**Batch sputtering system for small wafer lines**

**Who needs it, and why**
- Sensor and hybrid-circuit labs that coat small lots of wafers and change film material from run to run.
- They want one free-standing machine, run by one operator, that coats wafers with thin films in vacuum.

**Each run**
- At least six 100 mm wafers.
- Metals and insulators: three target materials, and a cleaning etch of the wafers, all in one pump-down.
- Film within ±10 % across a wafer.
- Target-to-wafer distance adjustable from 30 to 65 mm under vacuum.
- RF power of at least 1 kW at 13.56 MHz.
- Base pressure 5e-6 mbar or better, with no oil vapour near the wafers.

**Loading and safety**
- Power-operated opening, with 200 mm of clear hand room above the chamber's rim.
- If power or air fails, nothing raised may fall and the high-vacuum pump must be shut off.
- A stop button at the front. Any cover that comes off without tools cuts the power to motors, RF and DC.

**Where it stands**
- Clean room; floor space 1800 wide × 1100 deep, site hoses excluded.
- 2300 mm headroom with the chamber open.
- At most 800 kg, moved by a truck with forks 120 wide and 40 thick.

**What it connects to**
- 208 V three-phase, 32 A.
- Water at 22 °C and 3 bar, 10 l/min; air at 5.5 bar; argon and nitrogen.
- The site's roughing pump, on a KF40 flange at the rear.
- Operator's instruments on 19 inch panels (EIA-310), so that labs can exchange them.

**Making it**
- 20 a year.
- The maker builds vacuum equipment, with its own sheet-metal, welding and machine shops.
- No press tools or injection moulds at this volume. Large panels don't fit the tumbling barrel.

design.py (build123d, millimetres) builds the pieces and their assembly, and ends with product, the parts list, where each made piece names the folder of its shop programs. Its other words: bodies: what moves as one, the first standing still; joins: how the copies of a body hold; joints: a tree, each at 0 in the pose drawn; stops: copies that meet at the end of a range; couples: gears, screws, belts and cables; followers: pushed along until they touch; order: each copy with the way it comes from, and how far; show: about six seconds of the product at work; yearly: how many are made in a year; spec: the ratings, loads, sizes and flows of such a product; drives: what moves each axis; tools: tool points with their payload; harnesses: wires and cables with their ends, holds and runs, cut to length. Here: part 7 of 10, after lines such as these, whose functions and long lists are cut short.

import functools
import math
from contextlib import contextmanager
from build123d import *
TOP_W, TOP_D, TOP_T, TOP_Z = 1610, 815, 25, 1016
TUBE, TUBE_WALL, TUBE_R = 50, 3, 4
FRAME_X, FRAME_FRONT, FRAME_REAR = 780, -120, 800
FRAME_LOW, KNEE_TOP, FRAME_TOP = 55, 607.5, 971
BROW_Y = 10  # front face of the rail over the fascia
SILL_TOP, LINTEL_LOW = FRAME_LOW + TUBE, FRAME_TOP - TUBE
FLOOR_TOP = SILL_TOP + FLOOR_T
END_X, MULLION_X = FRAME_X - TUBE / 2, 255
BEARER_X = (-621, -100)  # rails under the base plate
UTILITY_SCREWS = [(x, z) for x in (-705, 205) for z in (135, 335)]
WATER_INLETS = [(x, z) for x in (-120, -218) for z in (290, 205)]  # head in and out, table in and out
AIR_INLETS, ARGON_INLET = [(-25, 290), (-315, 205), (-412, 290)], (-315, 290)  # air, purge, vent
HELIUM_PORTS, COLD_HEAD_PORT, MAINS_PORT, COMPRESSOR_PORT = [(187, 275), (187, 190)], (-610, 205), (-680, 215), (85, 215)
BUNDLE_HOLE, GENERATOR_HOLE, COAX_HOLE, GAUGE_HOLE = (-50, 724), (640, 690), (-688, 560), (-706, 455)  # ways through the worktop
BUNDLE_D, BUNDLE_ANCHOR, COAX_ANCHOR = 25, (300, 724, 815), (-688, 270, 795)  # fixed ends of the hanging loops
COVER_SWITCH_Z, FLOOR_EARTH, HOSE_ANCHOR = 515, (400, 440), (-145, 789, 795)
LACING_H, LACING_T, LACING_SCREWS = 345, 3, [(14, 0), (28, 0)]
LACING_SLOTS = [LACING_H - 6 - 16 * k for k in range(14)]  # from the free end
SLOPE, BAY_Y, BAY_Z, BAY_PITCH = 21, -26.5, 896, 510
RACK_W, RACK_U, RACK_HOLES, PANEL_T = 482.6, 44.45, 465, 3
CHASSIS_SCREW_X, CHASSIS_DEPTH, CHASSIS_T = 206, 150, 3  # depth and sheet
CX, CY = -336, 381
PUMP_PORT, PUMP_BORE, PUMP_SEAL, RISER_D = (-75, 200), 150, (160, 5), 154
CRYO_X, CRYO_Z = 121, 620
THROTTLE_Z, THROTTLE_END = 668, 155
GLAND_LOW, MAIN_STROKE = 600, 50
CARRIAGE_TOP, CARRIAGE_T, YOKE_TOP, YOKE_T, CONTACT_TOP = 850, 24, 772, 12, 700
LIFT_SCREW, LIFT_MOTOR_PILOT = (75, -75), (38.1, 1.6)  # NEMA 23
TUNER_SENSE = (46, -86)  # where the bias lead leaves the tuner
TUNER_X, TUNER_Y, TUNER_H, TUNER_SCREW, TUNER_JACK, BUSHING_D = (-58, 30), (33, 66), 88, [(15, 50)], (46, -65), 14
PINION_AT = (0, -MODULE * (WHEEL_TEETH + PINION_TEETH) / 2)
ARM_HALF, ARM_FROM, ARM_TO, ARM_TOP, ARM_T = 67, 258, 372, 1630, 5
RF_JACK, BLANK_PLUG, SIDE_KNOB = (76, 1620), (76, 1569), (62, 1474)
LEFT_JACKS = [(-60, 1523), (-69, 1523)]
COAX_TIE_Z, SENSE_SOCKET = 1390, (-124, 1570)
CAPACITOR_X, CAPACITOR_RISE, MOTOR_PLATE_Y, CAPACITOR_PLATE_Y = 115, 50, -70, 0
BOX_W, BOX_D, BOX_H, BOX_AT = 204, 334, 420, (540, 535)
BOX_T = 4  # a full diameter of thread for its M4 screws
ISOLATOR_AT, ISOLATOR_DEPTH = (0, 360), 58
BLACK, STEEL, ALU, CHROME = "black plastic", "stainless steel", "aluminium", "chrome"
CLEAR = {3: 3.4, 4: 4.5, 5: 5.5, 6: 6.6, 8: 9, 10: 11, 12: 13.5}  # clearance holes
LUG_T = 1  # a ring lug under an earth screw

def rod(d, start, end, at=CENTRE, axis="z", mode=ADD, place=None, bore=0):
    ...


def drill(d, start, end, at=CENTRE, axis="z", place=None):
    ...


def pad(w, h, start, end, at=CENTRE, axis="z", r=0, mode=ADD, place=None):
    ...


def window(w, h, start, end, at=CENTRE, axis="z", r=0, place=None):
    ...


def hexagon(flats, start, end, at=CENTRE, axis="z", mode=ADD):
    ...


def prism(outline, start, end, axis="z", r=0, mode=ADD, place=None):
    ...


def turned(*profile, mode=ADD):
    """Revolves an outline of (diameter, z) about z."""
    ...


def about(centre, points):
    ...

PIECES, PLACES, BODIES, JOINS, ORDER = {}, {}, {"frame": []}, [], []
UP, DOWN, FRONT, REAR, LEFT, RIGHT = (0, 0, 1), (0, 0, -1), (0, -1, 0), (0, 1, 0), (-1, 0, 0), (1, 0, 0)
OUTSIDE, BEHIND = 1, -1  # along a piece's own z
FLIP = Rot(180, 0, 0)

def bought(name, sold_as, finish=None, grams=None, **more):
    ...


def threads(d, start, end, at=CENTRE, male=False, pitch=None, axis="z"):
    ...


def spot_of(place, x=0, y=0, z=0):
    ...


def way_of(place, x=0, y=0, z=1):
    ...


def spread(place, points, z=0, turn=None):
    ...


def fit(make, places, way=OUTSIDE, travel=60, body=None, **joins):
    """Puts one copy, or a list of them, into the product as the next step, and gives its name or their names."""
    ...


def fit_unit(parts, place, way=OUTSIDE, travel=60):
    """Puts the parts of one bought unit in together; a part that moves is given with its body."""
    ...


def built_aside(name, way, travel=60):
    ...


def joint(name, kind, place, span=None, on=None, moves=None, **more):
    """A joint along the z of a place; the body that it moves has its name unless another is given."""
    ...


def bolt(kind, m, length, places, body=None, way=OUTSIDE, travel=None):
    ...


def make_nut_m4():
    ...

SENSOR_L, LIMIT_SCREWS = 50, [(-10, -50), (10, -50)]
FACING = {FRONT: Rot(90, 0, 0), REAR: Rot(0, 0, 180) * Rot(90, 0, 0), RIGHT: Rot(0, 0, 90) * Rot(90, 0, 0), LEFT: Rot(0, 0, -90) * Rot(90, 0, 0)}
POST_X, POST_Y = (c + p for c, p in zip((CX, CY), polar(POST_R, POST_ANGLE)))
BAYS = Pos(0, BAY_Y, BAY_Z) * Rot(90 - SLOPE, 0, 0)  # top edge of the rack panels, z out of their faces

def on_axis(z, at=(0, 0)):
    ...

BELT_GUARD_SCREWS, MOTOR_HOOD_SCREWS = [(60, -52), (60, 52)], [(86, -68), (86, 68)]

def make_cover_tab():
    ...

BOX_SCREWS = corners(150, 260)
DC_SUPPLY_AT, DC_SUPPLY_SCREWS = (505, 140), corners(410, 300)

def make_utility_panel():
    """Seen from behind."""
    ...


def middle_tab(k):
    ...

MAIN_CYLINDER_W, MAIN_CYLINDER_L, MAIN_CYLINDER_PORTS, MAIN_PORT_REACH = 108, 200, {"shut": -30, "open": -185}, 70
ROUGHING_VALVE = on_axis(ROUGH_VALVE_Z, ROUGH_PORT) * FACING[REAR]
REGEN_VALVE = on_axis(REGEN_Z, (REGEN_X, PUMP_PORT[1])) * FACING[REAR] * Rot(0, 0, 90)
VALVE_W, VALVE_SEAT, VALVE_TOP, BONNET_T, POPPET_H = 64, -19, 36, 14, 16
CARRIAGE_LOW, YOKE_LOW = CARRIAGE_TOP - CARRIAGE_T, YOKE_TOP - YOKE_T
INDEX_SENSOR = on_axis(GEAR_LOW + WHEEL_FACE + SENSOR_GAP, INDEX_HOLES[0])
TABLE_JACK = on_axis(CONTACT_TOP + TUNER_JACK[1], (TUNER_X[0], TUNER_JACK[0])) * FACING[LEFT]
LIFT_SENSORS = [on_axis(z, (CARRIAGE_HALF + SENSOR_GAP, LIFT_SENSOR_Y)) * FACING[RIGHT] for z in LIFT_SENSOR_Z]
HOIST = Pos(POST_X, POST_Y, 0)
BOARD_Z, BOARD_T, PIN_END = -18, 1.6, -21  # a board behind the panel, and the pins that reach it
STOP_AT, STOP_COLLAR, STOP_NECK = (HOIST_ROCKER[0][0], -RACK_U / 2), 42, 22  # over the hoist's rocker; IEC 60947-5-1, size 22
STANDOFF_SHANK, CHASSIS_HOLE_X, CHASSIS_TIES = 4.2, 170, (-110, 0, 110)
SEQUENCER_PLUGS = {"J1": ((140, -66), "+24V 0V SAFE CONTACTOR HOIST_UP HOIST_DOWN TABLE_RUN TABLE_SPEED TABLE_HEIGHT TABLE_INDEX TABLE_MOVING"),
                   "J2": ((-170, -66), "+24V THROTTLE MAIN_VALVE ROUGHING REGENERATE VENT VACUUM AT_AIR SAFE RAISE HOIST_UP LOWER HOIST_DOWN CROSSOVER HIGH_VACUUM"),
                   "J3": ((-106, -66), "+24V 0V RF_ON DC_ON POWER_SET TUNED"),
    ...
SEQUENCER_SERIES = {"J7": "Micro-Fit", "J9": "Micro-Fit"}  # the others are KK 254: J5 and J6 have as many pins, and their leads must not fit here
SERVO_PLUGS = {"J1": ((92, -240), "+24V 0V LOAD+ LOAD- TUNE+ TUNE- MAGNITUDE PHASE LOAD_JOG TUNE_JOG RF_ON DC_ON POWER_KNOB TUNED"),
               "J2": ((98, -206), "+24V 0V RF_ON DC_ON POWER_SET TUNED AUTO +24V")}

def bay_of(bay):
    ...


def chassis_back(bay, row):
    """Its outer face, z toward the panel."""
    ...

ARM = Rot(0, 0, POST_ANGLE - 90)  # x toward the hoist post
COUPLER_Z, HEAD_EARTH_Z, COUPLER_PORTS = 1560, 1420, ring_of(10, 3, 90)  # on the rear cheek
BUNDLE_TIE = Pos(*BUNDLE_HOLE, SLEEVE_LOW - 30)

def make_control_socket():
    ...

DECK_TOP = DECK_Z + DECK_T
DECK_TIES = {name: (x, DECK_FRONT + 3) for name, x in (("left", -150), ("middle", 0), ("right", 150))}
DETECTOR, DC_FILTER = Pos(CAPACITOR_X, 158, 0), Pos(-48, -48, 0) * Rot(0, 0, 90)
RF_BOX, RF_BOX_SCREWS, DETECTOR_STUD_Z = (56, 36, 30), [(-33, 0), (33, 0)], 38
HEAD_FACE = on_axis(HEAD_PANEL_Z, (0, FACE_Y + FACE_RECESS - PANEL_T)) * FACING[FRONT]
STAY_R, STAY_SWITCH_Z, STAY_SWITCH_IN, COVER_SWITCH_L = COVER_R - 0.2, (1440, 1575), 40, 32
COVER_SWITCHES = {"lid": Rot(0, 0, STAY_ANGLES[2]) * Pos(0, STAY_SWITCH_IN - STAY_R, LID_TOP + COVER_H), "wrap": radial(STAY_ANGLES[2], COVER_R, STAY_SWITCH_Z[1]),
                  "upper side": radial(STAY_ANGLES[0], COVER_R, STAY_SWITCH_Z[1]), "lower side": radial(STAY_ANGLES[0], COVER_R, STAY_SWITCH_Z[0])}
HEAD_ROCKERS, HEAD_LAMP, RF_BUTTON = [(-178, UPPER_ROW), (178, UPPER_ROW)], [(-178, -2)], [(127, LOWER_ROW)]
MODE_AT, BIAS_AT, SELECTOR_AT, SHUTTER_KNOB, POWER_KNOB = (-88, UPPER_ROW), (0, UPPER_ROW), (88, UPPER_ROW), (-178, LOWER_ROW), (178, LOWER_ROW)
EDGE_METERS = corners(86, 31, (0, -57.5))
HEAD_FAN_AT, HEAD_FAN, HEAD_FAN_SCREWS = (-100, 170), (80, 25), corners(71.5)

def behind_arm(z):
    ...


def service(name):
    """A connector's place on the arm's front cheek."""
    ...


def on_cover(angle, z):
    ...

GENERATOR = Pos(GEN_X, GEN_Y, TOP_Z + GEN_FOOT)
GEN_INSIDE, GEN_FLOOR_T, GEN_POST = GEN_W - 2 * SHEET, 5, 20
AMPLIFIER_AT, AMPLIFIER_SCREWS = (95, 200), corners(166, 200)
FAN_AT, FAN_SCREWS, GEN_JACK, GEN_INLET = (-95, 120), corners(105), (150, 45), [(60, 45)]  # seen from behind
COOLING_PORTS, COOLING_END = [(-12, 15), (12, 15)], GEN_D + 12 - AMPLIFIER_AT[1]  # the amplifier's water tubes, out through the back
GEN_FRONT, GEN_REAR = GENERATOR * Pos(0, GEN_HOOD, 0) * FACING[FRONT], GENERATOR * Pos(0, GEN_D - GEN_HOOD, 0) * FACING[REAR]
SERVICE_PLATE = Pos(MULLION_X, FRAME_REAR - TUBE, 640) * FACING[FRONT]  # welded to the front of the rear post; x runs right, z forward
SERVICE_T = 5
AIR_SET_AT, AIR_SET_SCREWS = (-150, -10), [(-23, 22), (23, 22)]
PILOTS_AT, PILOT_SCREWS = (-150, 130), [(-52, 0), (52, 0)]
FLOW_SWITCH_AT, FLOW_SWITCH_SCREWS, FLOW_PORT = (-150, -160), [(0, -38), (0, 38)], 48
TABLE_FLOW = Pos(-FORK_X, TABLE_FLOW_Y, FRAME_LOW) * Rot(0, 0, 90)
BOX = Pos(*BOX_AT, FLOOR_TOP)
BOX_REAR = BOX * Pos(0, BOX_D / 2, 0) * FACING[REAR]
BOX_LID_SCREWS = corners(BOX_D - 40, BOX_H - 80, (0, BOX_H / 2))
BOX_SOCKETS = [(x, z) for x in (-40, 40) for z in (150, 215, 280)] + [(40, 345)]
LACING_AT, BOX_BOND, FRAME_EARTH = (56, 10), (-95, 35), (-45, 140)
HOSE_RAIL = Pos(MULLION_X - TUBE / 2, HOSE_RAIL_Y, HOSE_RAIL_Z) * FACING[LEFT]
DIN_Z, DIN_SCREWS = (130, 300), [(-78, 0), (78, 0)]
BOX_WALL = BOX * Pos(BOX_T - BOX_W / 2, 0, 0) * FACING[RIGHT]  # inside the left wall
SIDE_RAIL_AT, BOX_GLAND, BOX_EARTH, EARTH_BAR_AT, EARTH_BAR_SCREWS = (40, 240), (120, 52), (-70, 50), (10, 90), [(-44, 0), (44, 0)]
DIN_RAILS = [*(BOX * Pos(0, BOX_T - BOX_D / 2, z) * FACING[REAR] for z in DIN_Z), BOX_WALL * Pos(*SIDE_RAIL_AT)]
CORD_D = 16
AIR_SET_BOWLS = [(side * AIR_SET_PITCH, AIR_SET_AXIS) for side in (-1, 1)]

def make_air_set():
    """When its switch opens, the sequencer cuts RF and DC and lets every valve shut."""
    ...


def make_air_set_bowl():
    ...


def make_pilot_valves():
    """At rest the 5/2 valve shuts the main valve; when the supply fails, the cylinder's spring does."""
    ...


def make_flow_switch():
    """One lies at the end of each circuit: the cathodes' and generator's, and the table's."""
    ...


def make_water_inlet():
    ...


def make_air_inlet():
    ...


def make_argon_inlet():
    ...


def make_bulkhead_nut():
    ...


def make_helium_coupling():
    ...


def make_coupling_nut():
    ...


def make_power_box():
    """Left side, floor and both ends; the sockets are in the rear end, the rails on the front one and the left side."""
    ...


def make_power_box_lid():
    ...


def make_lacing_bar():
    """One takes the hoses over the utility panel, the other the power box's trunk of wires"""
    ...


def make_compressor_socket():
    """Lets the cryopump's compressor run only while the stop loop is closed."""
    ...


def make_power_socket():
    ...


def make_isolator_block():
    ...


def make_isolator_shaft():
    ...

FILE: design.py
@bought("Stop button nut", "lock nut M22 x 1", BLACK, 3, threads=threads(STOP_NECK, 0, 6, pitch=1))
def make_stop_button_nut():
    with BuildPart() as p:
        hexagon(28, 0, 6)
        drill(STOP_NECK, 0, 6)
    return p.part


@bought("Cable gland", "cable gland M36 x 1.5 with strain relief", "#8a8c8e plastic", 40, threads=threads(36, 0, -12, male=True, pitch=1.5))
def make_cable_gland():
    with BuildPart() as p:
        turned((26, -12), (36, -12), (36, 22), (28, 28), (CORD_D, 28), (CORD_D, 12), (26, 8))
        hexagon(44, 0, 6)
        hexagon(40, 12, 22)
        drill(CORD_D, 0, 28)
        drill(26, 0, 8)
    return p.part


@bought("Earth bar", "earth terminal bar, 7 ways to 10 mm2", "brass", 75)
def make_earth_bar():
    ways = [(10 * k, 0) for k in range(-3, 4)]
    with BuildPart() as p:
        pad(100, 10, 0, 10)
        rod(6, 5, 9, about((0, 6), ways), "y")
        drill(4, 3, 10, ways)
        drill(CLEAR[4], 0, 10, EARTH_BAR_SCREWS)
    return p.part


@bought("Socket nut", "lock nut M20 x 1", "zinc steel", 7, threads=threads(20, 0, 4, pitch=1))
def make_socket_nut():
    with BuildPart() as p:
        hexagon(26, 0, 4)
        drill(20, 0, 4)
    return p.part


@bought("DIN rail", "DIN rail 35 x 7.5, 170 long", "zinc steel", 55)
def make_din_rail():
    with BuildPart() as p:
        prism([(-13.5, 0), (13.5, 0), (13.5, 6.5), (17.5, 6.5), (17.5, 7.5), (12.5, 7.5), (12.5, 1), (-12.5, 1), (-12.5, 7.5), (-17.5, 7.5), (-17.5, 6.5), (-13.5, 6.5)], -85, 85, "x")
        drill(CLEAR[4], 0, 1, DIN_SCREWS)
    return p.part


# Width, height, depth, and terminal screws in a row
RAIL_UNITS = {"Main breaker": (53, 85, 75, 3), "Auxiliary breaker": (53, 85, 75, 3), "Branch breaker": (35, 85, 75, 2), "Contactor": (45, 80, 95, 3), "Hoist contactor": (54, 90, 70, 6),
              "Control supply": (60, 125, 120, 4), "Table motor drive": (17.5, 90, 100, 5), "Lift motor drive": (22.5, 90, 100, 6), "Fuse terminal": (8, 70, 55, 1), "Stop relay": (17.5, 85, 75, 3)}


def rail_unit(w, h, depth, screws, lever=False):
    """Clips behind both lips of a DIN rail"""
    shoulder, pitch = 0.7 * depth, w / screws
    with BuildPart() as p:
        pad(w, h, 4, shoulder)
        pad(w, 45, shoulder, depth)
        window(w, 34, 4, 7.5)
        window(w, 35.2, 6.4, 7.5)
        drill(min(7, 0.7 * pitch), shoulder - 5, shoulder, [((k + 0.5) * pitch - w / 2, side * (h / 2 - 6.5)) for k in range(screws) for side in (-1, 1)])
        if lever:
            prism([(-8, depth), (6, depth), (12, depth + 8), (7, depth + 10)], 2 - w / 2, w / 2 - 2, "x")
    return p.part


@bought("Stop relay", "safety relay for stop button and cover switches, 24 V 2 W, contacts 10 A", "#e0b820 plastic", 140)
def make_stop_relay():
    return rail_unit(*RAIL_UNITS["Stop relay"])


@bought("Main breaker", "circuit breaker, 3 poles, C32", "#d8d8d4 plastic", 360)
def make_main_breaker():
    return rail_unit(*RAIL_UNITS["Main breaker"], lever=True)


@bought("Branch breaker", "circuit breaker, 2 poles, C16", "#d8d8d4 plastic", 240)
def make_branch_breaker():
    return rail_unit(*RAIL_UNITS["Branch breaker"], lever=True)


@bought("Contactor", "contactor, 3 poles, 32 A, coil 24 V 3 W", "#4a4c50 plastic", 420)
def make_contactor():
    return rail_unit(*RAIL_UNITS["Contactor"])


@bought("Control supply", "power supply 208 V to 24 V 10 A, 240 W", ALU, 900)
def make_control_supply():
    return rail_unit(*RAIL_UNITS["Control supply"])


@bought("Table motor drive", "DC motor speed controller on DIN rail, 24 V 3 A", "#3f7a5a plastic", 110)
def make_table_motor_drive():
    return rail_unit(*RAIL_UNITS["Table motor drive"])


@bought("Lift motor drive", "stepper drive on DIN rail, 24 V 3 A, with brake output", "#3f7a5a plastic", 130)
def make_lift_motor_drive():
    return rail_unit(*RAIL_UNITS["Lift motor drive"])


@bought("Auxiliary breaker", "circuit breaker, 3 poles, C6", "#d8d8d4 plastic", 360)
def make_auxiliary_breaker():
    return rail_unit(*RAIL_UNITS["Auxiliary breaker"], lever=True)


@bought("Hoist contactor", "reversing contactor pair with interlock and motor overload relay set to 1 A, 3 poles, 6 A, coils 24 V 2 W", "#4a4c50 plastic", 450)
def make_hoist_contactor():
    return rail_unit(*RAIL_UNITS["Hoist contactor"])


@bought("Fuse terminal", "fuse terminal with fuse 5 x 20, 24 V 3.15 A", "#8a8c8e plastic", 20)
def make_fuse_terminal():
    return rail_unit(*RAIL_UNITS["Fuse terminal"])


@bought("DC supply", "DC magnetron supply 1 kW, 1000 V, 208 V input", "#2c2c2e paint", 12000)
def make_dc_supply():
    with BuildPart() as p:
        pad(436, 340, 0, 3)
        pad(384, 380, 3, 135, r=3)
        window(4, 90, -190, -188, [(10 * k, 70) for k in range(-12, 13)], "y")
        drill(CLEAR[6], 0, 3, DC_SUPPLY_SCREWS)
    return p.part

def fit_services():
    fit(make_lacing_bar, HOSE_RAIL, REAR)
    bolt("Pan", 4, 8, spread(HOSE_RAIL, LACING_SCREWS, LACING_T))
    for make, at, screws, t in ((make_air_set, AIR_SET_AT, AIR_SET_SCREWS, 3), (make_pilot_valves, PILOTS_AT, PILOT_SCREWS, 8), (make_flow_switch, FLOW_SWITCH_AT, FLOW_SWITCH_SCREWS, 8)):
        place = SERVICE_PLATE * Pos(*at) * Rot(0, 180, 0)
        fit(make, place)
        bolt(*(("Pan", 5, 12) if make is make_air_set else ("Cap", 5, 16)), spread(place, screws, t), travel=25)
    fit(make_flow_switch, TABLE_FLOW)
    bolt("Pan", 5, 12, spread(TABLE_FLOW, FLOW_SWITCH_SCREWS, 8), way=[(0, 0, 90), (0, 300, 0)])
    fit(make_air_set_bowl, [PLACES["Air set"][0] * Pos(x, -22, z) * Rot(-90, 0, 0) for x, z in AIR_SET_BOWLS], DOWN, 20)
    back = Pos(0, FRAME_REAR, 0) * FACING[REAR]
    with built_aside("utility panel", REAR, 80):
        fit(make_cover_tab, middle_tab(0), BEHIND, weld=fit(make_utility_panel, back))  # this tab is coated white with the panel
        for make, nut, points in ((make_water_inlet, make_bulkhead_nut, WATER_INLETS), (make_air_inlet, make_bulkhead_nut, AIR_INLETS), (make_argon_inlet, make_bulkhead_nut, [ARGON_INLET]),
                                  (make_helium_coupling, make_coupling_nut, HELIUM_PORTS), (make_power_socket, make_socket_nut, [COLD_HEAD_PORT]), (make_compressor_socket, make_socket_nut, [COMPRESSOR_PORT]), (make_cable_gland, make_coupling_nut, [MAINS_PORT])):
            fit(make, spread(back, [(-x, z) for x, z in points], PANEL_T))
            fit(nut, spread(back, [(-x, z) for x, z in points], 0, FLIP))
    bolt("Pan", 5, 12, spread(back, [(-x, z) for x, z in UTILITY_SCREWS], PANEL_T))
    supply = Pos(*DC_SUPPLY_AT, FLOOR_TOP)
    fit(make_dc_supply, supply, [(0, 0, 5), (0, -500, 0)])
    bolt("Hex", 6, 16, spread(supply, DC_SUPPLY_SCREWS, 3))
    with built_aside("power box", [(0, 0, 5), (0, 500, 0)]):
        fit(make_power_box, BOX)
        fit(make_power_socket, spread(BOX_REAR, BOX_SOCKETS[:4]))
        fit(make_control_socket, spread(BOX_REAR, BOX_SOCKETS[4:]))
        fit(make_socket_nut, spread(BOX_REAR, BOX_SOCKETS, -BOX_T, FLIP), travel=70)
        isolator = fit_unit([make_isolator_block, (make_isolator_shaft, "isolator")], BOX_REAR * Pos(*ISOLATOR_AT), BEHIND, 130)
        fit(make_socket_nut, BOX_REAR * Pos(*ISOLATOR_AT), travel=130)
        joint("isolator", "hinge", BOX_REAR * Pos(*ISOLATOR_AT), (0, 90), holds_by=isolator)
        rows = (((make_control_supply, -43), (make_contactor, 10), (make_table_motor_drive, 41.5), (make_lift_motor_drive, 62)),
                ((make_main_breaker, -40), (make_branch_breaker, 8), (make_branch_breaker, 46), (make_stop_relay, 74)),
                ((make_auxiliary_breaker, -36), (make_hoist_contactor, 20), (make_fuse_terminal, 56)))
        for place, units in zip(DIN_RAILS, rows):
            rail = fit(make_din_rail, place)
            bolt("Pan", 4, 8, spread(place, DIN_SCREWS, 1), travel=40)
            for make, x in units:
                fit(make, place * Pos(x, 0, 0), travel=20, snap=rail)
        fit(make_earth_bar, BOX_WALL * Pos(*EARTH_BAR_AT))
        bolt("Pan", 4, 20, spread(BOX_WALL, about(EARTH_BAR_AT, EARTH_BAR_SCREWS), 10))
        for face in (BOX_WALL * Pos(*BOX_EARTH), BOX_WALL * Pos(*BOX_BOND, -BOX_T) * FLIP):
            bolt("Pan", 4, 12, face * Pos(0, 0, LUG_T))
            fit(make_nut_m4, face * Pos(0, 0, -BOX_T) * FLIP, travel=10)
        fit(make_lacing_bar, BOX * Pos(*LACING_AT, BOX_T), RIGHT)
        bolt("Pan", 4, 8, spread(BOX, about(LACING_AT, LACING_SCREWS), BOX_T + LACING_T))
        fit(make_cable_gland, BOX_WALL * Pos(*BOX_GLAND, -BOX_T) * FLIP)
        fit(make_coupling_nut, BOX_WALL * Pos(*BOX_GLAND))
    bolt("Hex", 6, 16, spread(BOX, BOX_SCREWS, BOX_T))
    bolt("Pan", 5, 12, [Pos(*FLOOR_EARTH, FLOOR_TOP + LUG_T), SERVICE_PLATE * Pos(*FRAME_EARTH, SERVICE_T + LUG_T)])
    fit(make_power_box_lid, BOX, RIGHT, 300)
    bolt("Pan", 4, 8, [BOX * Pos(BOX_W / 2, y, z) * FACING[RIGHT] for y, z in BOX_LID_SCREWS])


# ================================================================ cables and hoses
# Supplies: 208 V, three phases, 32 A by the mains cord through isolator and main breaker; 24 V 10 A from the control supply through the
#   stop relay, fused at 3.15 A for console and sensors; air 5.5 bar, argon and nitrogen 1 bar and water of 50 kohm cm or more, 8 l/min, from the utility panel.
# Stop loop: the stop button and both cover switches hold the stop relay in. When it drops, every motor, contactor and valve loses its 24 V.
# Earth: mains cord to the earth bar and the power box, straps from there to the frame and on to the chamber, and a wire in the head bundle to the head.
# 208 V: RF generator (12 A) and DC supply (6 A) by their cords, each with a breaker behind the contactor, whose coil is fed through
#   the head's four cover switches, both flow switches and the vacuum switch. Behind the auxiliary breaker: control supply, gauge readout
#   (0.5 A, its cord) and hoist motor (1 A, its overload relay and cable), whose contactors are fed through the atmosphere switch, the rocker
#   and a limit switch each. Cold head: from its compressor, which runs only while the stop relay gives it 24 V (stop loop).
# 24 V, by the console cable to the sequencer board: pilot valves, vent and purge valves, switches and gauge set points (field loom); timers,
#   DC panel and table panel (their looms); servo board (servo link), and from there by the head bundle and the head loom both tuning motors,
#   shutter motor, fan, detector, cover switches and head panel. Table and lift motors and their sensors: from their drives by the table cables.
# Air: pilots 1 to 4 work main valve (both ways), throttle, roughing and regeneration valves; 5 to 7, by the head bundle, the gas valves on the lid.
#   Springs shut main, roughing and regeneration valves when the air fails. The air switch and the main valve's switch are inputs of the sequencer
#   (field loom), and the vent valve takes its 24 V through the main valve's switch.
# Water: one circuit through the three cathodes and the generator, one through the table, each with a flow switch before its outlet.
# RF and DC: generator to the head's right jack; DC supply to its front left jack; its rear left jack to the table's tuner.
# Table bias: from the divider in the table's tuner, by a screened lead beside that cable, to a socket at the head's rear, the meter and the recorder socket.
MOUNT_H = 7
# Adhesive tie mounts: the copy that each sticks on, and its place, with x along the bundle
MOUNTS = {"left post": ("Front post-2", Pos(-MULLION_X, FRAME_FRONT + TUBE, 480) * FACING[REAR]),
          "right post": ("Front post-3", Pos(MULLION_X, FRAME_FRONT + TUBE, 480) * FACING[REAR]),
          **{f"rear rail {k + 1}": ("Long rail-4", Pos(x, FRAME_REAR - 34, LINTEL_LOW) * FLIP) for k, x in enumerate((0, -180, -360, -540))},
          "hose rail": ("Long rail-4", Pos(115, FRAME_REAR - 20, LINTEL_LOW) * FLIP),
          "top rail": ("Top rail-2", Pos(MULLION_X, 330, LINTEL_LOW) * FLIP),
          "bearer": ("Chamber bearer-2", Pos(BEARER_X[1], 260, LINTEL_LOW) * FLIP),
          "left bearer": ("Chamber bearer-1", Pos(BEARER_X[0] + TUBE / 2, 425, LINTEL_LOW + TUBE / 2) * FACING[RIGHT] * Rot(0, 0, -30)),
          "channel": ("Fork channel-1", Pos(-470, 480, FRAME_LOW) * Rot(0, 0, 120)),
          **{f"sill {k + 1}": ("Long rail-2", Pos(x, FRAME_REAR - 36, SILL_TOP)) for k, x in enumerate((-400, -150, 100))},
          "sill face": ("Long rail-2", Pos(-220, FRAME_REAR - TUBE, FRAME_LOW + TUBE / 2) * FACING[FRONT]),
          "box wall": ("Power box-1", BOX_WALL * Pos(-60, 385, -BOX_T) * FLIP),
          "rear post": ("Rear post-3", Pos(END_X, FRAME_REAR - TUBE, 700) * FACING[FRONT] * Rot(0, 0, 90)),
          "floor right": ("Floor sheet-1", Pos(700, 540, FLOOR_TOP) * Rot(0, 0, 90)),
          "floor left": ("Floor sheet-1", Pos(400, 350, FLOOR_TOP)),
          "top rail front": ("Top rail-2", Pos(MULLION_X, 200, LINTEL_LOW) * FLIP * Rot(0, 0, -45)),
          "top rail rear": ("Top rail-2", Pos(MULLION_X, 520, LINTEL_LOW) * FLIP * Rot(0, 0, 90)),
          "worktop": ("Worktop-1", Pos(600, 540, TOP_Z - TOP_T) * FLIP * Rot(0, 0, -55)),
          "bearer front": ("Chamber bearer-2", Pos(BEARER_X[1], 150, LINTEL_LOW) * FLIP * Rot(0, 0, 90)),
          "bearer rear": ("Chamber bearer-2", Pos(BEARER_X[1], 440, LINTEL_LOW) * FLIP * Rot(0, 0, 90)),
          "brow": ("Long rail-3", Pos(-300, BROW_Y + 36, LINTEL_LOW) * FLIP),
          "left bearer front": ("Chamber bearer-1", Pos(BEARER_X[0], 110, LINTEL_LOW) * FLIP),
          "plate": ("Service plate-1", SERVICE_PLATE * Pos(-190, 110, SERVICE_T) * Rot(0, 0, 90)),
          "hood": ("Motor hood-1", HOIST * Pos(MOTOR_HOOD_SCREWS[0][0] - 15, 45, 385) * FACING[LEFT] * Rot(0, 0, 90)),
          "generator rear": ("Generator floor-1", GENERATOR * Pos(-14, 270, GEN_FLOOR_T) * Rot(0, 0, 90)),
          "generator middle": ("Generator floor-1", GENERATOR * Pos(-50, 120, GEN_FLOOR_T)),
          "generator front": ("Generator floor-1", GENERATOR * Pos(120, 50, GEN_FLOOR_T)),
          "rib": ("Fascia rib-3", Pos(MULLION_X + 4, -20, 780) * FACING[RIGHT] * Rot(0, 0, 90 - SLOPE)),
          "box corner": ("Power box-1", BOX_WALL * Pos(-140, 335, -BOX_T) * FLIP),
          "knee": ("Knee rail-1", Pos(370, FRAME_FRONT + TUBE, KNEE_TOP - TUBE / 2) * FACING[REAR]),
          "bearer side": ("Chamber bearer-2", Pos(BEARER_X[1] + TUBE / 2, 330, LINTEL_LOW + TUBE / 2) * FACING[RIGHT]),
          "bearer end": ("Chamber bearer-2", Pos(BEARER_X[1] - TUBE / 2, 690, LINTEL_LOW + TUBE / 2) * FACING[LEFT]),
          "stay": ("Column stay-1", Pos(POST_X + 72, POST_Y - 30, FRAME_TOP) * FLIP * Rot(0, 0, 70)),
          "plate back": ("Service plate-1", SERVICE_PLATE * Pos(-42, -60) * FLIP * Rot(0, 0, 90)),
          "knee left": ("Knee rail-1", Pos(-540, FRAME_FRONT + TUBE, KNEE_TOP - TUBE / 2) * FACING[REAR] * Rot(0, 0, 20)),
          "lintel": ("Long rail-4", Pos(520, FRAME_REAR - TUBE, LINTEL_LOW + TUBE / 2) * FACING[FRONT]),
          "coil rear": ("Worktop-1", Pos(460, 696, TOP_Z)),
          "coil side": ("Worktop-1", Pos(462, 596, TOP_Z) * Rot(0, 0, 90)),
          "arm": ("Service cheek-1", on_axis(0) * ARM * Pos(278, ARM_T - ARM_HALF, 1605) * FACING[REAR]),
          "deck left": ("Network deck-1", on_axis(DECK_TOP, (-167, 90)) * Rot(0, 0, 90)),
          "deck middle": ("Network deck-1", on_axis(DECK_TOP, (-142, -35))),
          "deck side": ("Network deck-1", on_axis(DECK_TOP, (167, -35)) * Rot(0, 0, 90))}
MOUNT_WAYS = {"bearer end": [(-12, 0, 0), (0, 0, -45), (0, 140, 0)], "channel": [(0, 0, 12), (-80, 0, 0), (0, 0, -60)], "sill 3": [(0, 0, 30), (0, 100, 0)], "worktop": [(0, 0, -120), (0, 330, 0)], "brow": [(0, 0, -120), (0, -250, 0)],
              "stay": [(0, 0, -120), (0, 250, 0)], "lintel": [(0, -30, 0), (0, 0, -80), (0, 140, 0)]}


@bought("Tie mount", "adhesive cable tie mount 25 square", "white plastic", 2)
def make_tie_mount():
    with BuildPart() as p:
        pad(25, 25, 0, 2, r=2)
        pad(16, 7, 2, MOUNT_H)
        window(10, 7, 2, MOUNT_H - 2)
    return p.part


def fit_tie_mounts(*names):
    for name in names:
        on, place = MOUNTS[name]
        MOUNTED[name] = fit(make_tie_mount, place, MOUNT_WAYS.get(name, OUTSIDE), 30, glue=on)


def end(copy, place, z, by="fitting", **more):
    """A cable's or hose's end, z along the fitting that takes it."""
    return {"on": copy, "by": by, "at": spot_of(place, z=z), "out": way_of(place, z=math.copysign(1, z)), **more}


def tie(copy, at, along):
    return {"tie": copy, "at": list(at), "along": list(along)}


def on_mount(name, across):
    place = MOUNTS[name][1]
    return tie(MOUNTED[name], spot_of(place, z=MOUNT_H + across / 2), way_of(place, 1, 0, 0))


def on_hose_rail(k, across):
    """A tie through slot k and the next."""
    return tie("Lacing bar-1", spot_of(HOSE_RAIL, LACING_T + across / 2, 0, (LACING_SLOTS[k] + LACING_SLOTS[k + 1]) / 2), DOWN)


def inlet(point):
    return Pos(point[0], FRAME_REAR + PANEL_T, point[1]) * FACING[REAR]


def box_plug(copy, k, by, z=13):
    return end(copy, BOX_REAR * Pos(*BOX_SOCKETS[k]), z, by, exit=list(LEFT if BOX_SOCKETS[k][0] > 0 else RIGHT), keyed=f"coding {k + 1}")


def single(name, kind, first, length, points, last, after="@generator", **holds):
    """One cable or hose from end to end."""
    return {"name": name, "after": after, "ends": {"a": first, "b": last}, "holds": holds, "runs": [["a", length, *points, "b"]], "cables": [{**kind, "from": "a", "to": "b"}]}


# Where the free length starts behind a plug or terminal, and each net's wire and current, if it is no signal
STANDS_OUT = {"ring": 11, "spade": 12, "ferrule": 5, "solder": 1, "KK": 6, "Micro-Fit": 8, "pluggable": 10, "BNC": 28, "D-sub": 34, "C13": 44, "C19": 52, "M17": 52}
SIGNAL, MAIN_EARTH = ("AWG24 white", 0.05), ("6 mm2 green-yellow", 0)
WIRES = {net: wire for nets, wire in {
    "+24V": ("AWG22 red", 1), "0V": ("AWG22 blue", 1), "+24R +24P": ("1.5 mm2 red", 7), "0VP": ("1.5 mm2 blue", 7), "PE": ("2.5 mm2 green-yellow", 0),
    "STOP_1 STOP_2 STOP_3 STOP_4": ("0.5 mm2 yellow", 0.1),
    "LID_SHUT WRAP_SHUT SIDE_SHUT COVERS_SHUT HEAD_COOLED COOLED SAFE VACUUM CONTACTOR VENT VALVE_SHUT PURGE LOAD+ LOAD- TUNE+ TUNE- BRAKE+ BRAKE-": ("AWG24 yellow", 0.3), "TURN+ TURN- LIFT_A+ LIFT_A- LIFT_B+ LIFT_B-": ("0.5 mm2 orange", 2.8),
    "L1 L2 L3 1L1 1L2 1L3 2L1 2L2 2L3 3L1 3L2 3L3": ("6 mm2 black", 19), "4L1 4L2 4L3 HOIST_U HOIST_V HOIST_W": ("0.75 mm2 black", 2),
    "GEN_1 GEN_2 FUSED_1 FUSED_2 AC_1 AC_2": ("2.5 mm2 black", 12), "DC_1 DC_2": ("2.5 mm2 black", 6), "42V_1 42V_2": ("AWG8 PTFE black", 48),
    "BIAS_IN BIAS_OUT TABLE_RF": ("AWG10 PTFE white", 10), "DC_IN DC_OUT": ("AWG16 PTFE red", 2)}.items() for net in nets.split()}


def loom(name, after, ends, holds, runs, cables=(), bend=15, main_earth=()):
    """ends: {name: (end, its nets from pin 1 on)}. cables: (kind, from, to), with a core for each net of the second end. Among the other ends
    a net's wire goes on from one to the next, or to each from the first if that has a pin for each. bend: the radius that runs leave with.
    main_earth: the pins whose wire has the mains cord's section."""
    pins = {key: nets.split() for key, (_, nets) in ends.items()}
    unit = lambda key: ends[key][0].get("on", key)
    wires, listed_cables, on_net = [], [], {}
    for kind, first, last in cables:
        own = [[net, str(pins[first].index(net) + 1), str(k + 1), WIRES.get(net, SIGNAL)[0].split()[-1], WIRES.get(net, SIGNAL)[1]] for k, net in enumerate(pins.pop(last))]
        listed_cables.append({**kind, "from": first, "to": last, **({"cores": own} if own else {})})
    for key, nets in pins.items():
        for k, net in enumerate(nets):
            on_net.setdefault(net, []).append((key, f"{key}.{k + 1}"))
    for net, stops in on_net.items():
        hub, row = sum(unit(key) == unit(stops[0][0]) for key, _ in stops), [pin for _, pin in stops]
        wires += [[net, a, b, *(MAIN_EARTH if b in main_earth else WIRES.get(net, SIGNAL))] for a, b in zip(row, row[hub:]) if a.split(".")[0] != b.split(".")[0]]

    def leaving(key, toward):
        if key in holds:
            at, along = Vector(*holds[key]["at"]), Vector(*holds[key]["along"]).normalized()
            return [at, at + along * math.copysign(bend, along.dot(toward - at))]
        spec = ends[key][0]
        out, reach = Vector(*spec.get("out", spec.get("along"))), STANDS_OUT.get(spec["by"].split()[0], 0)
        way = Vector(*spec.get("exit", out))
        at = Vector(*spec["at"]) + (out + way) * reach / 2
        return [at, at + way * bend]

    def measured(first, *rest):
        last = rest[-1]
        stops = [Vector(*(holds[key] if key in holds else ends[key][0])["at"]) if isinstance(key, str) else Vector(*key) for key in (first, *rest)]
        way = leaving(first, stops[1]) + stops[1:-1] + leaving(last, stops[-2])[::-1]
        length = math.ceil(1.01 * sum((b - a).length for a, b in zip(way, way[1:])))
        via = [first, length, *([round(v, 1) for v in at] for at in way[1 + (first in ends):-1 - (last in ends)]), last]
        return {"via": via, "cover": "ties"} if length > 200 and len(wires) > 3 and not cables else via

    plain = lambda spec: {key: value for key, value in spec.items() if "board" not in spec or key not in ("at", "out", "by")}
    return {"name": name, "after": after, "ends": {key: plain(spec) for key, (spec, _) in ends.items()}, "holds": holds,
            "runs": [list(run) if isinstance(run[1], int) else measured(*run) for run in runs], "wires": wires, "cables": listed_cables}


def line(name, after, kind, first, last, *points, nets="", bend=None):
    """One cable or hose whose length is worked out."""
    return loom(name, after, {"a": (first, nets), "b": (last, nets)}, {}, [("a", *points, "b")], [(kind, "a", "b")], bend or 3 * kind["d"])


def lugs(copy, face, at, z, nets, by="solder", pitch=3):
    """The terminals in a row behind a panel part."""
    return end(copy, face * Pos(*at), z, by, row=way_of(face, 1, 0, 0), pitch=pitch), nets


def ring_lug(copy, place, m, angle):
    return {"on": copy, "by": f"ring M{m}", "at": spot_of(place), "out": way_of(place * Rot(0, 0, angle), 1, 0, 0), "row": way_of(place)}


def board_plug(bay, ref):
    board, plugs, series = ("Servo board-1", SERVO_PLUGS, {}) if bay else ("Sequencer board-1", SEQUENCER_PLUGS, SEQUENCER_SERIES)
    at, nets = plugs[ref]
    return {"board": board, "ref": ref, "by": series.get(ref, "KK"), "at": spot_of(bay_of(bay), *at, BOARD_Z - 13), "out": way_of(BAYS, z=-1), "fitted_in_place": True}, nets


def chassis_tie(bay, row, k, side=1):
    """side: 1 inside the chassis' back, -1 outside it."""
    copy = f"Low chassis-{1 + (bay > 0)}" if row == "low" else f"Tall chassis-{bay + 2}"
    return tie(copy, spot_of(chassis_back(bay, row), CHASSIS_TIES[k], 0, CHASSIS_T * (side > 0) + 3.5 * side), RIGHT)


def out_of(bay, row, side, lane=(0, 0)):
    """The way out through a chassis' bush."""
    return [spot_of(chassis_back(bay, row), side * CHASSIS_HOLE_X + lane[0], lane[1], z) for z in (24, 0, -24)]


def into(*chassis):
    return out_of(*chassis)[::-1]


def in_head(x, y, z):
    return [CX + x, CY + y, z]


MOUNTED = {}
ALONG_X = Rot(0, 90, 0)
FLOW_LINE, AIR_LINE, PILOT_LINE = (SERVICE_PLATE * Pos(*at, -out) * ALONG_X for at, out in ((FLOW_SWITCH_AT, 20), (AIR_SET_AT, 18), (PILOTS_AT, 8)))
FLOW_LEADS, TABLE_FLOW_LINE = SERVICE_PLATE * Pos(*FLOW_SWITCH_AT, -30) * FACING[FRONT], TABLE_FLOW * Pos(0, 0, 20) * ALONG_X
CYLINDER_PORT = Pos(0, 0, VALVE_TOP + BONNET_T + 10) * ALONG_X
WATER_HOSE, HELIUM_LINE = {"kind": "PU hose yellow", "d": 10}, {"kind": "braided steel hose grey", "d": 19}
AIR_HOSE, PILOT_HOSE, GAS_HOSE = {"kind": "PU hose white", "d": 6}, {"kind": "PU hose black", "d": 4}, {"kind": "PTFE hose grey", "d": 3.2}


def pilot_port(k):
    return end("Pilot valves-1", Pos(spot_of(PILOT_LINE, z=12 * (k - 3))), 20)


def coupler_port(k, side):
    return end("Pilot air coupler-1", behind_arm(COUPLER_Z) * Pos(*COUPLER_PORTS[k]), side * 14)


def head_bundle():
    """RF, water, gas, pilot air, earth and control go down beside the hoist post and hang in a loop under the worktop. The spare RF cable lies coiled behind the generator."""
    cooling = lambda k: end("RF amplifier-1", GENERATOR * Pos(*AMPLIFIER_AT, GEN_FLOOR_T) * FACING[FRONT] * Pos(*COOLING_PORTS[k]), -COOLING_END)
    return {"name": "Head bundle", "after": "@generator",
            "ends": {"rf": end("RF jack-3", on_cover(*RF_JACK), 40, "BNC", drawn="RF plug-2", fitted_in_place=True),
                     "generator": end("RF jack-4", GEN_REAR * Pos(*GEN_JACK, 2.2 - PANEL_T), 40, "BNC", drawn="RF plug-3", fitted_in_place=True),
                     "control": end("Control socket-1", service("control"), 38, "M17 17", drawn="Control plug-1"),
                     "servo": {"board": "Servo board-1", "ref": "J1", "fitted_in_place": True},
                     "gas": end("Gas inlet-1", service("gas"), 22),
                     "argon": end("Argon inlet-1", inlet(ARGON_INLET), -24),
                     "feed": end("Water bulkhead-1", service("water in"), 18),
                     "supply": end("Water inlet-1", inlet(WATER_INLETS[0]), -28),
                     "back": end("Water bulkhead-2", service("water out"), 18),
                     "amplifier in": cooling(0), "amplifier out": cooling(1),
                     "switch": end("Flow switch-1", FLOW_LINE, FLOW_PORT),
                     "interlock": end("Flow switch-1", FLOW_LEADS, -30, "lead"),
                     "arm": ring_lug("Rear cheek-1", behind_arm(HEAD_EARTH_Z), 5, -110),
                     "frame": ring_lug("Service plate-1", SERVICE_PLATE * Pos(*FRAME_EARTH, SERVICE_T), 5, 90),
                     **{f"coupler{k + 1}": coupler_port(k, OUTSIDE) for k in range(3)}, **{f"pilot{k + 1}": pilot_port(k + 4) for k in range(3)}},
            "holds": {"top": {"at": [75, 650, 1530], "along": [-0.45, 0.89, 0]}, "air top": {"at": [-140, 706, 1510], "along": [0.3, 0.25, -0.92]}, "air foot": {"at": [152, 752, 845], "along": [0.8, -0.1, 0.6]},
                      "bracket": tie("Bundle bracket-1", spot_of(BUNDLE_TIE), DOWN),
                      "anchor": tie("Loop anchor-1", BUNDLE_ANCHOR, UP), "rail": on_mount("top rail rear", 7.5), "chassis": chassis_tie(0, "pump", 1, -1),
                      "hoses": on_mount("hose rail", 12), "strap": tie("Loop anchor-3", HOSE_ANCHOR, DOWN), "low": on_hose_rail(0, 14),
                      "plate": on_mount("plate back", 12), **{name: on_mount(name, 10) for name in ("lintel", "coil rear", "coil side")}},
            "runs": [["rf", 590, [90, 320, 1575], [175, 400, 1460], [200, 475, 1440], [160, 555, 1496], "top"],
                     ["control", 350, [70, 490, 1500], [121, 502, 1470], [130, 560, 1500], "top"],
                     ["gas", 315, [40, 490, 1470], [100, 510, 1478], [115, 575, 1515], "top"],
                     ["feed", 290, [54, 505, 1455], [104, 562, 1507], "top"],
                     ["back", 320, [60, 500, 1430], [112, 555, 1495], "top"],
                     *([f"coupler{k + 1}", length, [-143, 690, 1548], "air top"] for k, length in enumerate((84, 78, 78))),
                     ["air top", 218, [-100, 725, 1440], [-62, 728, 1380], "bracket"], ["arm", 142, [-100, 670, 1385], [-58, 712, 1360], "bracket"],
                     *([f"pilot{k + 1}", length, "air foot"] for k, length in enumerate((70, 64, 61))),
                     ["anchor", 200, [285, 730, 870], [220, 742, 885], "air foot"], ["anchor", 165, [282, 728, 858], [228, 738, 845], "frame"],
                     {"via": ["top", 295, [30, 720, 1500], [-35, 732, 1420], "bracket", 1510, [*BUNDLE_HOLE, 990], [*BUNDLE_HOLE, 590], [125, 728, 435], [*BUNDLE_ANCHOR[:2], 590], "anchor"], "cover": "ties"},
                     ["anchor", 300, [325, 728, 895], [410, 735, 942], "lintel"],
                     ["lintel", 520, [580, 736, 932], [650, 720, 890], [705, 700, 915], [695, 690, 975], [620, 692, 1020], "coil rear"],
                     ["coil rear", 520, [340, 692, 1022], [276, 600, 1022], [370, 505, 1022], "coil side", 545, [380, 684, 1038], [292, 610, 1034], [360, 525, 1042], [424, 480, 1068], "generator"],
                     ["anchor", 270, [290, 700, 885], [262, 620, 908], "rail", 585, [245, 400, 865], [150, 170, 780], [70, 88, 738], "chassis",
                      600, [-60, 95, 722], [-260, 140, 650], *into(-1, "low", 1, (-4, 0)), spot_of(bay_of(-1), 96, -238, -75), "servo"],
                     ["anchor", 680, [318, 712, 880], [420, 640, 905], [560, 555, 895], [645, 505, 930], [657, 492, 1000], [657, 462, 1042], "amplifier in"],
                     ["amplifier out", 1060, [681, 462, 1042], [681, 492, 1000], [668, 515, 910], [560, 575, 865], [260, 675, 862], [205, 738, 850], [203, 764, 780], "plate", 140, [200, 765, 495], "switch"],
                     ["anchor", 450, [270, 725, 885], [218, 750, 865], [215, 760, 790], "plate", 165, [195, 782, 535], [125, 786, 532], "interlock"],
                     {"via": ["anchor", 250, [288, 722, 875], [232, 728, 905], [170, 768, 906], "hoses", 315, [-20, 788, 890], [-130, 789, 860], "strap", 381, "low"], "cover": "ties"},
                     ["low", 195, [-108, 765, 365], [-116, 735, 320], "supply"], ["low", 290, [-140, 778, 362], [-290, 745, 300], "argon"]],
            "wires": [["PE", "frame.1", "arm.1", "2.5 mm2 flex green-yellow", 0], ["COVERS_SHUT", "control.15", "interlock.1", "AWG22 flex yellow", 0.3]],
            "cables": [{"kind": "coax black", "d": 10, "from": "generator", "to": "rf", "amps": 5}, *({**PILOT_HOSE, "from": f"pilot{k}", "to": f"coupler{k}"} for k in (1, 2, 3)),
                       {"kind": "14x0.25 screened robot cable black", "d": 7.5, "from": "servo", "to": "control", "cores": cores(1, *((net, "white", 0.3) for net in SERVO_PLUGS["J1"][1].split()))},
                       {**GAS_HOSE, "from": "argon", "to": "gas"}, {**WATER_HOSE, "from": "supply", "to": "feed"},
                       {**WATER_HOSE, "from": "back", "to": "amplifier in"}, {**WATER_HOSE, "from": "amplifier out", "to": "switch"}]}


def coax_pair():
    return {"name": "Head coax pair", "after": "@generator",
            "ends": {"dc": end("RF jack-1", on_cover(*LEFT_JACKS[0]), 64, "BNC", drawn="Booted plug-1"),
                     "bias": end("RF jack-2", on_cover(*LEFT_JACKS[1]), 64, "BNC", drawn="Booted plug-2"),
                     "supply": end("DC supply-1", Pos(DC_SUPPLY_AT[0] - 150, DC_SUPPLY_AT[1], FLOOR_TOP), 135, "BNC"),
                     "table": end("Table tuner-1", TABLE_JACK, 40, "BNC", drawn="RF plug-1"),
                     "divider": end("Table tuner-1", on_axis(CONTACT_TOP + TUNER_SENSE[1], (0, TUNER_SENSE[0])) * ALONG_X, TUNER_X[0], "lead"),
                     "meter": end("Control socket-3", on_cover(*SENSE_SOCKET), 13, "M17 17", exit=list(DOWN), fitted_in_place=True)},
            "holds": {"pair": {"at": [-792, 330, 1295], "along": [-0.1, 0.85, -0.52]},
                      "bracket": tie("Coax bracket-1", (*COAX_HOLE, COAX_TIE_Z), DOWN),
                      "anchor": tie("Loop anchor-2", COAX_ANCHOR, UP),
                      "knee": on_mount("knee left", 8), "left": on_mount("left post", 8), "right": on_mount("right post", 8)},
            "runs": [["dc", 345, [-735, 170, 1480], [-765, 230, 1370], "pair"],
                     ["bias", 325, [-768, 222, 1475], [-788, 262, 1360], "pair"],
                     {"via": ["pair", 450, [-805, 430, 1300], [-780, 500, 1400], [-735, 535, 1470], "bracket", 1775, [*COAX_HOLE, 990], [*COAX_HOLE, 440], [-688, 415, 295], [*COAX_ANCHOR[:2], 440], "anchor"], "cover": "ties"},
                     ["anchor", 540, [-675, 280, 860], [-635, 320, 885], [-600, 375, 810], [-575, 415, 700], [-500, 427, 642], "table"],
                     ["anchor", 605, [-675, 284, 860], [-638, 328, 880], [-606, 385, 805], [-584, 425, 690], [-510, 432, 618], [-440, 427, 614], "divider"],
                     ["meter", 195, [-650, 586, 1490], [-686, 564, 1435], "bracket"],
                     ["anchor", 690, [-685, 210, 870], [-675, 150, 720], [-655, 40, 590], "knee", 310, "left", 515, "right", 375, [345, 20, 440], [355, 135, 330], "supply"]],
            "cables": [{"kind": "coax black", "d": 8, "from": "supply", "to": "dc", "amps": 1}, {"kind": "PTFE coax black", "d": 10, "from": "bias", "to": "table", "amps": WIRES["TABLE_RF"][1]},
                       {"kind": "2x0.25 screened robot cable black", "d": 4, "from": "divider", "to": "meter", "cores": cores(1, ("TABLE_BIAS", "white", 0.01), ("0V", "blue", 0.01))}]}

def valve_air():
    users = {**{f"main {job}": end("Main cylinder case-1", on_axis(GLAND_LOW + z, PUMP_PORT) * ALONG_X, -MAIN_PORT_REACH) for job, z in MAIN_CYLINDER_PORTS.items()},
             "throttle": end("Throttle actuator case-1", on_axis(THROTTLE_Z, (CRYO_X, PUMP_PORT[1] + THROTTLE_END + 28)), 42),
             "roughing": end("Line cylinder case-1", ROUGHING_VALVE * CYLINDER_PORT, 46),
             "regeneration": end("Line cylinder case-2", REGEN_VALVE * CYLINDER_PORT, 46)}
    pilots = {f"pilot{k + 1}": pilot_port(k - 1) for k in range(len(users))}
    return {"name": "Valve air", "after": "@generator", "ends": {**pilots, **users},
            "holds": {"fan": {"at": [72, 764, 860], "along": [-0.3, 0, 0.95]}, **{f"t{k + 1}": on_mount(f"rear rail {k + 1}", across) for k, across in enumerate((16, 16, 14.5, 6))}},
            "runs": [*([pilot, length, "fan"] for pilot, length in zip(pilots, (74, 72, 72, 75, 80))),
                     ["fan", 98, "t1", 182, "t2", 182, "t3", 182, "t4", 295, [-630, 720, 860], [-635, 650, 775], "roughing"],
                     ["t2", 232, [-215, 766, 860], "throttle"],
                     ["t3", 515, [-455, 752, 800], [-515, 670, 610], [-515, 595, 572], "main shut"],
                     ["t3", 652, [-440, 750, 800], [-515, 670, 460], [-515, 595, 417], "main open"],
                     ["t3", 600, [-420, 760, 800], [-415, 690, 500], "regeneration"]],
            "cables": [{**AIR_HOSE, "from": pilot, "to": user} for pilot, user in zip(pilots, users)]}


def cores(first, *wires):
    """A cable's (net, colour, amps), from a plug's pin first on, to pins 1, 2 and so on of its unit."""
    return [[net, str(first + k), str(k + 1), colour, amps] for k, (net, colour, amps) in enumerate(wires)]


def table_cables():
    sensors = {"index": end("Position sensor-1", INDEX_SENSOR, SENSOR_L, "lead"), **{name: end(f"Position sensor-{k + 2}", LIFT_SENSORS[k], SENSOR_L, "lead") for k, name in enumerate(("low", "high"))}}
    return {"name": "Table motors", "after": "@generator",
            "ends": {"box": box_plug("Control socket-4", 4, "M17 17"),
                     "turn": end("Table motor case-1", on_axis(CARRIAGE_TOP + 85, PINION_AT) * FACING[FRONT], 28, "lead"),
                     "lift": end("Lift motor case-1", on_axis(YOKE_LOW - 62, LIFT_SCREW) * ALONG_X, 28.2, "lead"), **sensors},
            "holds": {"rail": on_mount("top rail", 12), "bearer": on_mount("bearer", 11)},
            "runs": [{"via": ["box", 875, [400, 700, 340], [380, 600, 500], [370, 400, 800], "rail", 370, "bearer"], "cover": "ties"},
                     ["bearer", 365, [-200, 225, 880], [-310, 170, 900], "turn"],
                     ["bearer", 310, [-160, 265, 860], [-160, 300, 740], "lift"],
                     ["bearer", 495, [-200, 215, 865], [-340, 205, 865], [-400, 270, 900], [-390, 330, 905], "index"],
                     ["rail", 435, [120, 345, 890], [-60, 351, 820], "low"], ["rail", 420, [120, 352, 900], [-60, 351, 886], "high"]],
            "cables": [{"kind": "2x0.5 robot cable grey", "d": 5, "from": "box", "to": "turn", "cores": cores(1, ("TURN+", "brown", 1.5), ("TURN-", "blue", 1.5))},
                       {"kind": "6x0.5 cable grey", "d": 6, "from": "box", "to": "lift", "cores": cores(3, ("LIFT_A+", "black", 2.8), ("LIFT_A-", "green", 2.8), ("LIFT_B+", "red", 2.8), ("LIFT_B-", "blue", 2.8)) + [["BRAKE+", "14", "5", "white", 0.3], ["BRAKE-", "15", "6", "brown", 0.3]]},
                       *({"kind": "3x0.25 robot cable black", "d": 3.6, "from": "box", "to": name, "cores": cores(7 if k else 12, ("+24V", "brown", 0.02), ("0V", "blue", 0.02)) + [[f"TABLE_{name.upper()}", str(9 + k), "3", "black", 0.01]]} for k, name in enumerate(sensors))]}


def head_loom():
    tuner = lambda x: on_axis(DECK_TOP + CAPACITOR_RISE, (x, MOTOR_PLATE_Y - 55)) * ALONG_X
    on_panel = lambda copy, at, z, nets: lugs(copy, HEAD_FACE, at, z, nets)
    stations, chain = "TO_ETCH TO_TARGET_1 TO_TARGET_2 TO_TARGET_3", ("+24V", "LID_SHUT", "WRAP_SHUT", "SIDE_SHUT", "COVERS_SHUT")
    meters = dict(zip(("table bias", "target bias", "reflected", "forward"), EDGE_METERS))
    ends = {"socket": (end("Control socket-1", service("control"), -14, "solder", pitch=1), SERVO_PLUGS["J1"][1] + " COVERS_SHUT"),
            "recorder": (end("Control socket-2", service("socket"), -14, "solder", pitch=2), "0V TARGET_BIAS TABLE_BIAS"),
            "detector": (end("RF detector-1", on_axis(DECK_TOP + 18) * DETECTOR * Pos(0, -10) * ALONG_X, RF_BOX[0] / 2, "lead"), "0V MAGNITUDE PHASE FORWARD REFLECTED"),
            "supply": lugs("Rotary switch case-2", on_cover(*SIDE_KNOB), (0, 0), -22, "ARMED RF_ON DC_CALL", "spade 2.8", 6),
            "mode": lugs("RF switch case-1", HEAD_FACE * Pos(*MODE_AT, -14) * FACING[FRONT], (0, 0), 18, "DC_CALL DC_ON"),  # open at etch, so that no DC reaches the table
            "tune rocker": on_panel("Jog rocker-2", HEAD_ROCKERS[1], -17, "+24V TUNE_JOG 0V"),
            "power": on_panel("Potentiometer case-1", POWER_KNOB, -24, "0V POWER_KNOB +24V"),
            "button": on_panel("RF button-1", RF_BUTTON[0], -35, "COVERS_SHUT ARMED 0V"),
            **{name: on_panel(f"Edge meter case-{k + 1}", at, -50, "0V " + name.upper().replace(" ", "_")) for k, (name, at) in enumerate(meters.items())},
            "filter": (end("DC filter-1", on_axis(DECK_TOP + 14) * DC_FILTER * ALONG_X, -RF_BOX[0] / 2, "lead"), "TARGET_BIAS"),
            "shutter": (end("Shutter motor case-1", on_axis(DECK_TOP + 50) * FACING[FRONT], 16.5, "lead"), "+24V 0V " + stations),
            "load": (end("Tuning motor case-1", tuner(CAPACITOR_X), -16.5, "lead"), "LOAD+ LOAD-"),
            "tune": (end("Tuning motor case-2", tuner(-CAPACITOR_X), 16.5, "lead"), "TUNE+ TUNE-"),
            "knob": on_panel("Rotary switch case-1", SHUTTER_KNOB, -22, "+24V " + stations),
            "lamp": on_panel("Amber lamp-1", HEAD_LAMP[0], -24, "+24V TUNED"),
            "load rocker": on_panel("Jog rocker-1", HEAD_ROCKERS[0], -17, "+24V LOAD_JOG 0V"),
            **{name: (end(f"Cover switch-{k + 1}", on_axis(0) * place, -COVER_SWITCH_L, "lead"), " ".join(chain[k:k + 2])) for k, (name, place) in enumerate(COVER_SWITCHES.items())},
            "fan": (end("Head fan-1", PLACES["Head fan"][0] * Pos(*HEAD_FAN_SCREWS[1]), HEAD_FAN[1], "lead"), "+24V 0V"),
            "bias socket": lugs("Control socket-3", on_cover(*SENSE_SOCKET), (0, 0), -14, "TABLE_BIAS 0V")}
    holds = {"side": on_mount("deck side", 7.5), "rear": on_mount("deck left", 3), **{name: tie("Network deck-1", in_head(*at, DECK_TOP + 3.5), RIGHT) for name, at in DECK_TIES.items()}}
    runs = [("socket", in_head(261, 199, 1536), in_head(206, 139, 1520), in_head(176, 39, 1470), "side"), ("detector", in_head(168, 120, 1460), "side"), ("side", in_head(176, -110, 1452), "right"),
            ("right", "middle"), ("middle", "left"), ("supply", in_head(225, -105, 1440), in_head(200, -136, 1420), "right"), *((name, "right") for name in ("tune rocker", "power", "button", "reflected", "forward", "load")),
            *((name, "middle") for name in ("table bias", "target bias", "filter", "tune")), ("shutter", in_head(-24, -95, DECK_TOP + 14), "middle"), *((name, "left") for name in ("knob", "lamp", "load rocker")),
            ("mode", in_head(-100, -185, 1480), "left"), ("lid", in_head(-190, 185, 1540), in_head(-174, 160, 1470), "rear"), ("wrap", in_head(-182, 175, 1545), in_head(-166, 160, 1475), "rear"),
            ("upper side", in_head(225, 85, 1550), in_head(180, 35, 1480), "side"), ("lower side", in_head(228, 88, 1450), in_head(186, 30, 1460), "side"),
            ("recorder", in_head(261, 199, 1501), in_head(200, 135, 1490), in_head(172, 39, 1463), "side"), ("left", in_head(-174, -100, 1452), "rear"), ("fan", in_head(-160, 175, 1560), in_head(-170, 160, 1480), "rear"),
            ("bias socket", in_head(-215, 155, 1530), in_head(-180, 150, 1468), "rear")]
    return loom("Head loom", "@head front", ends, holds, runs)
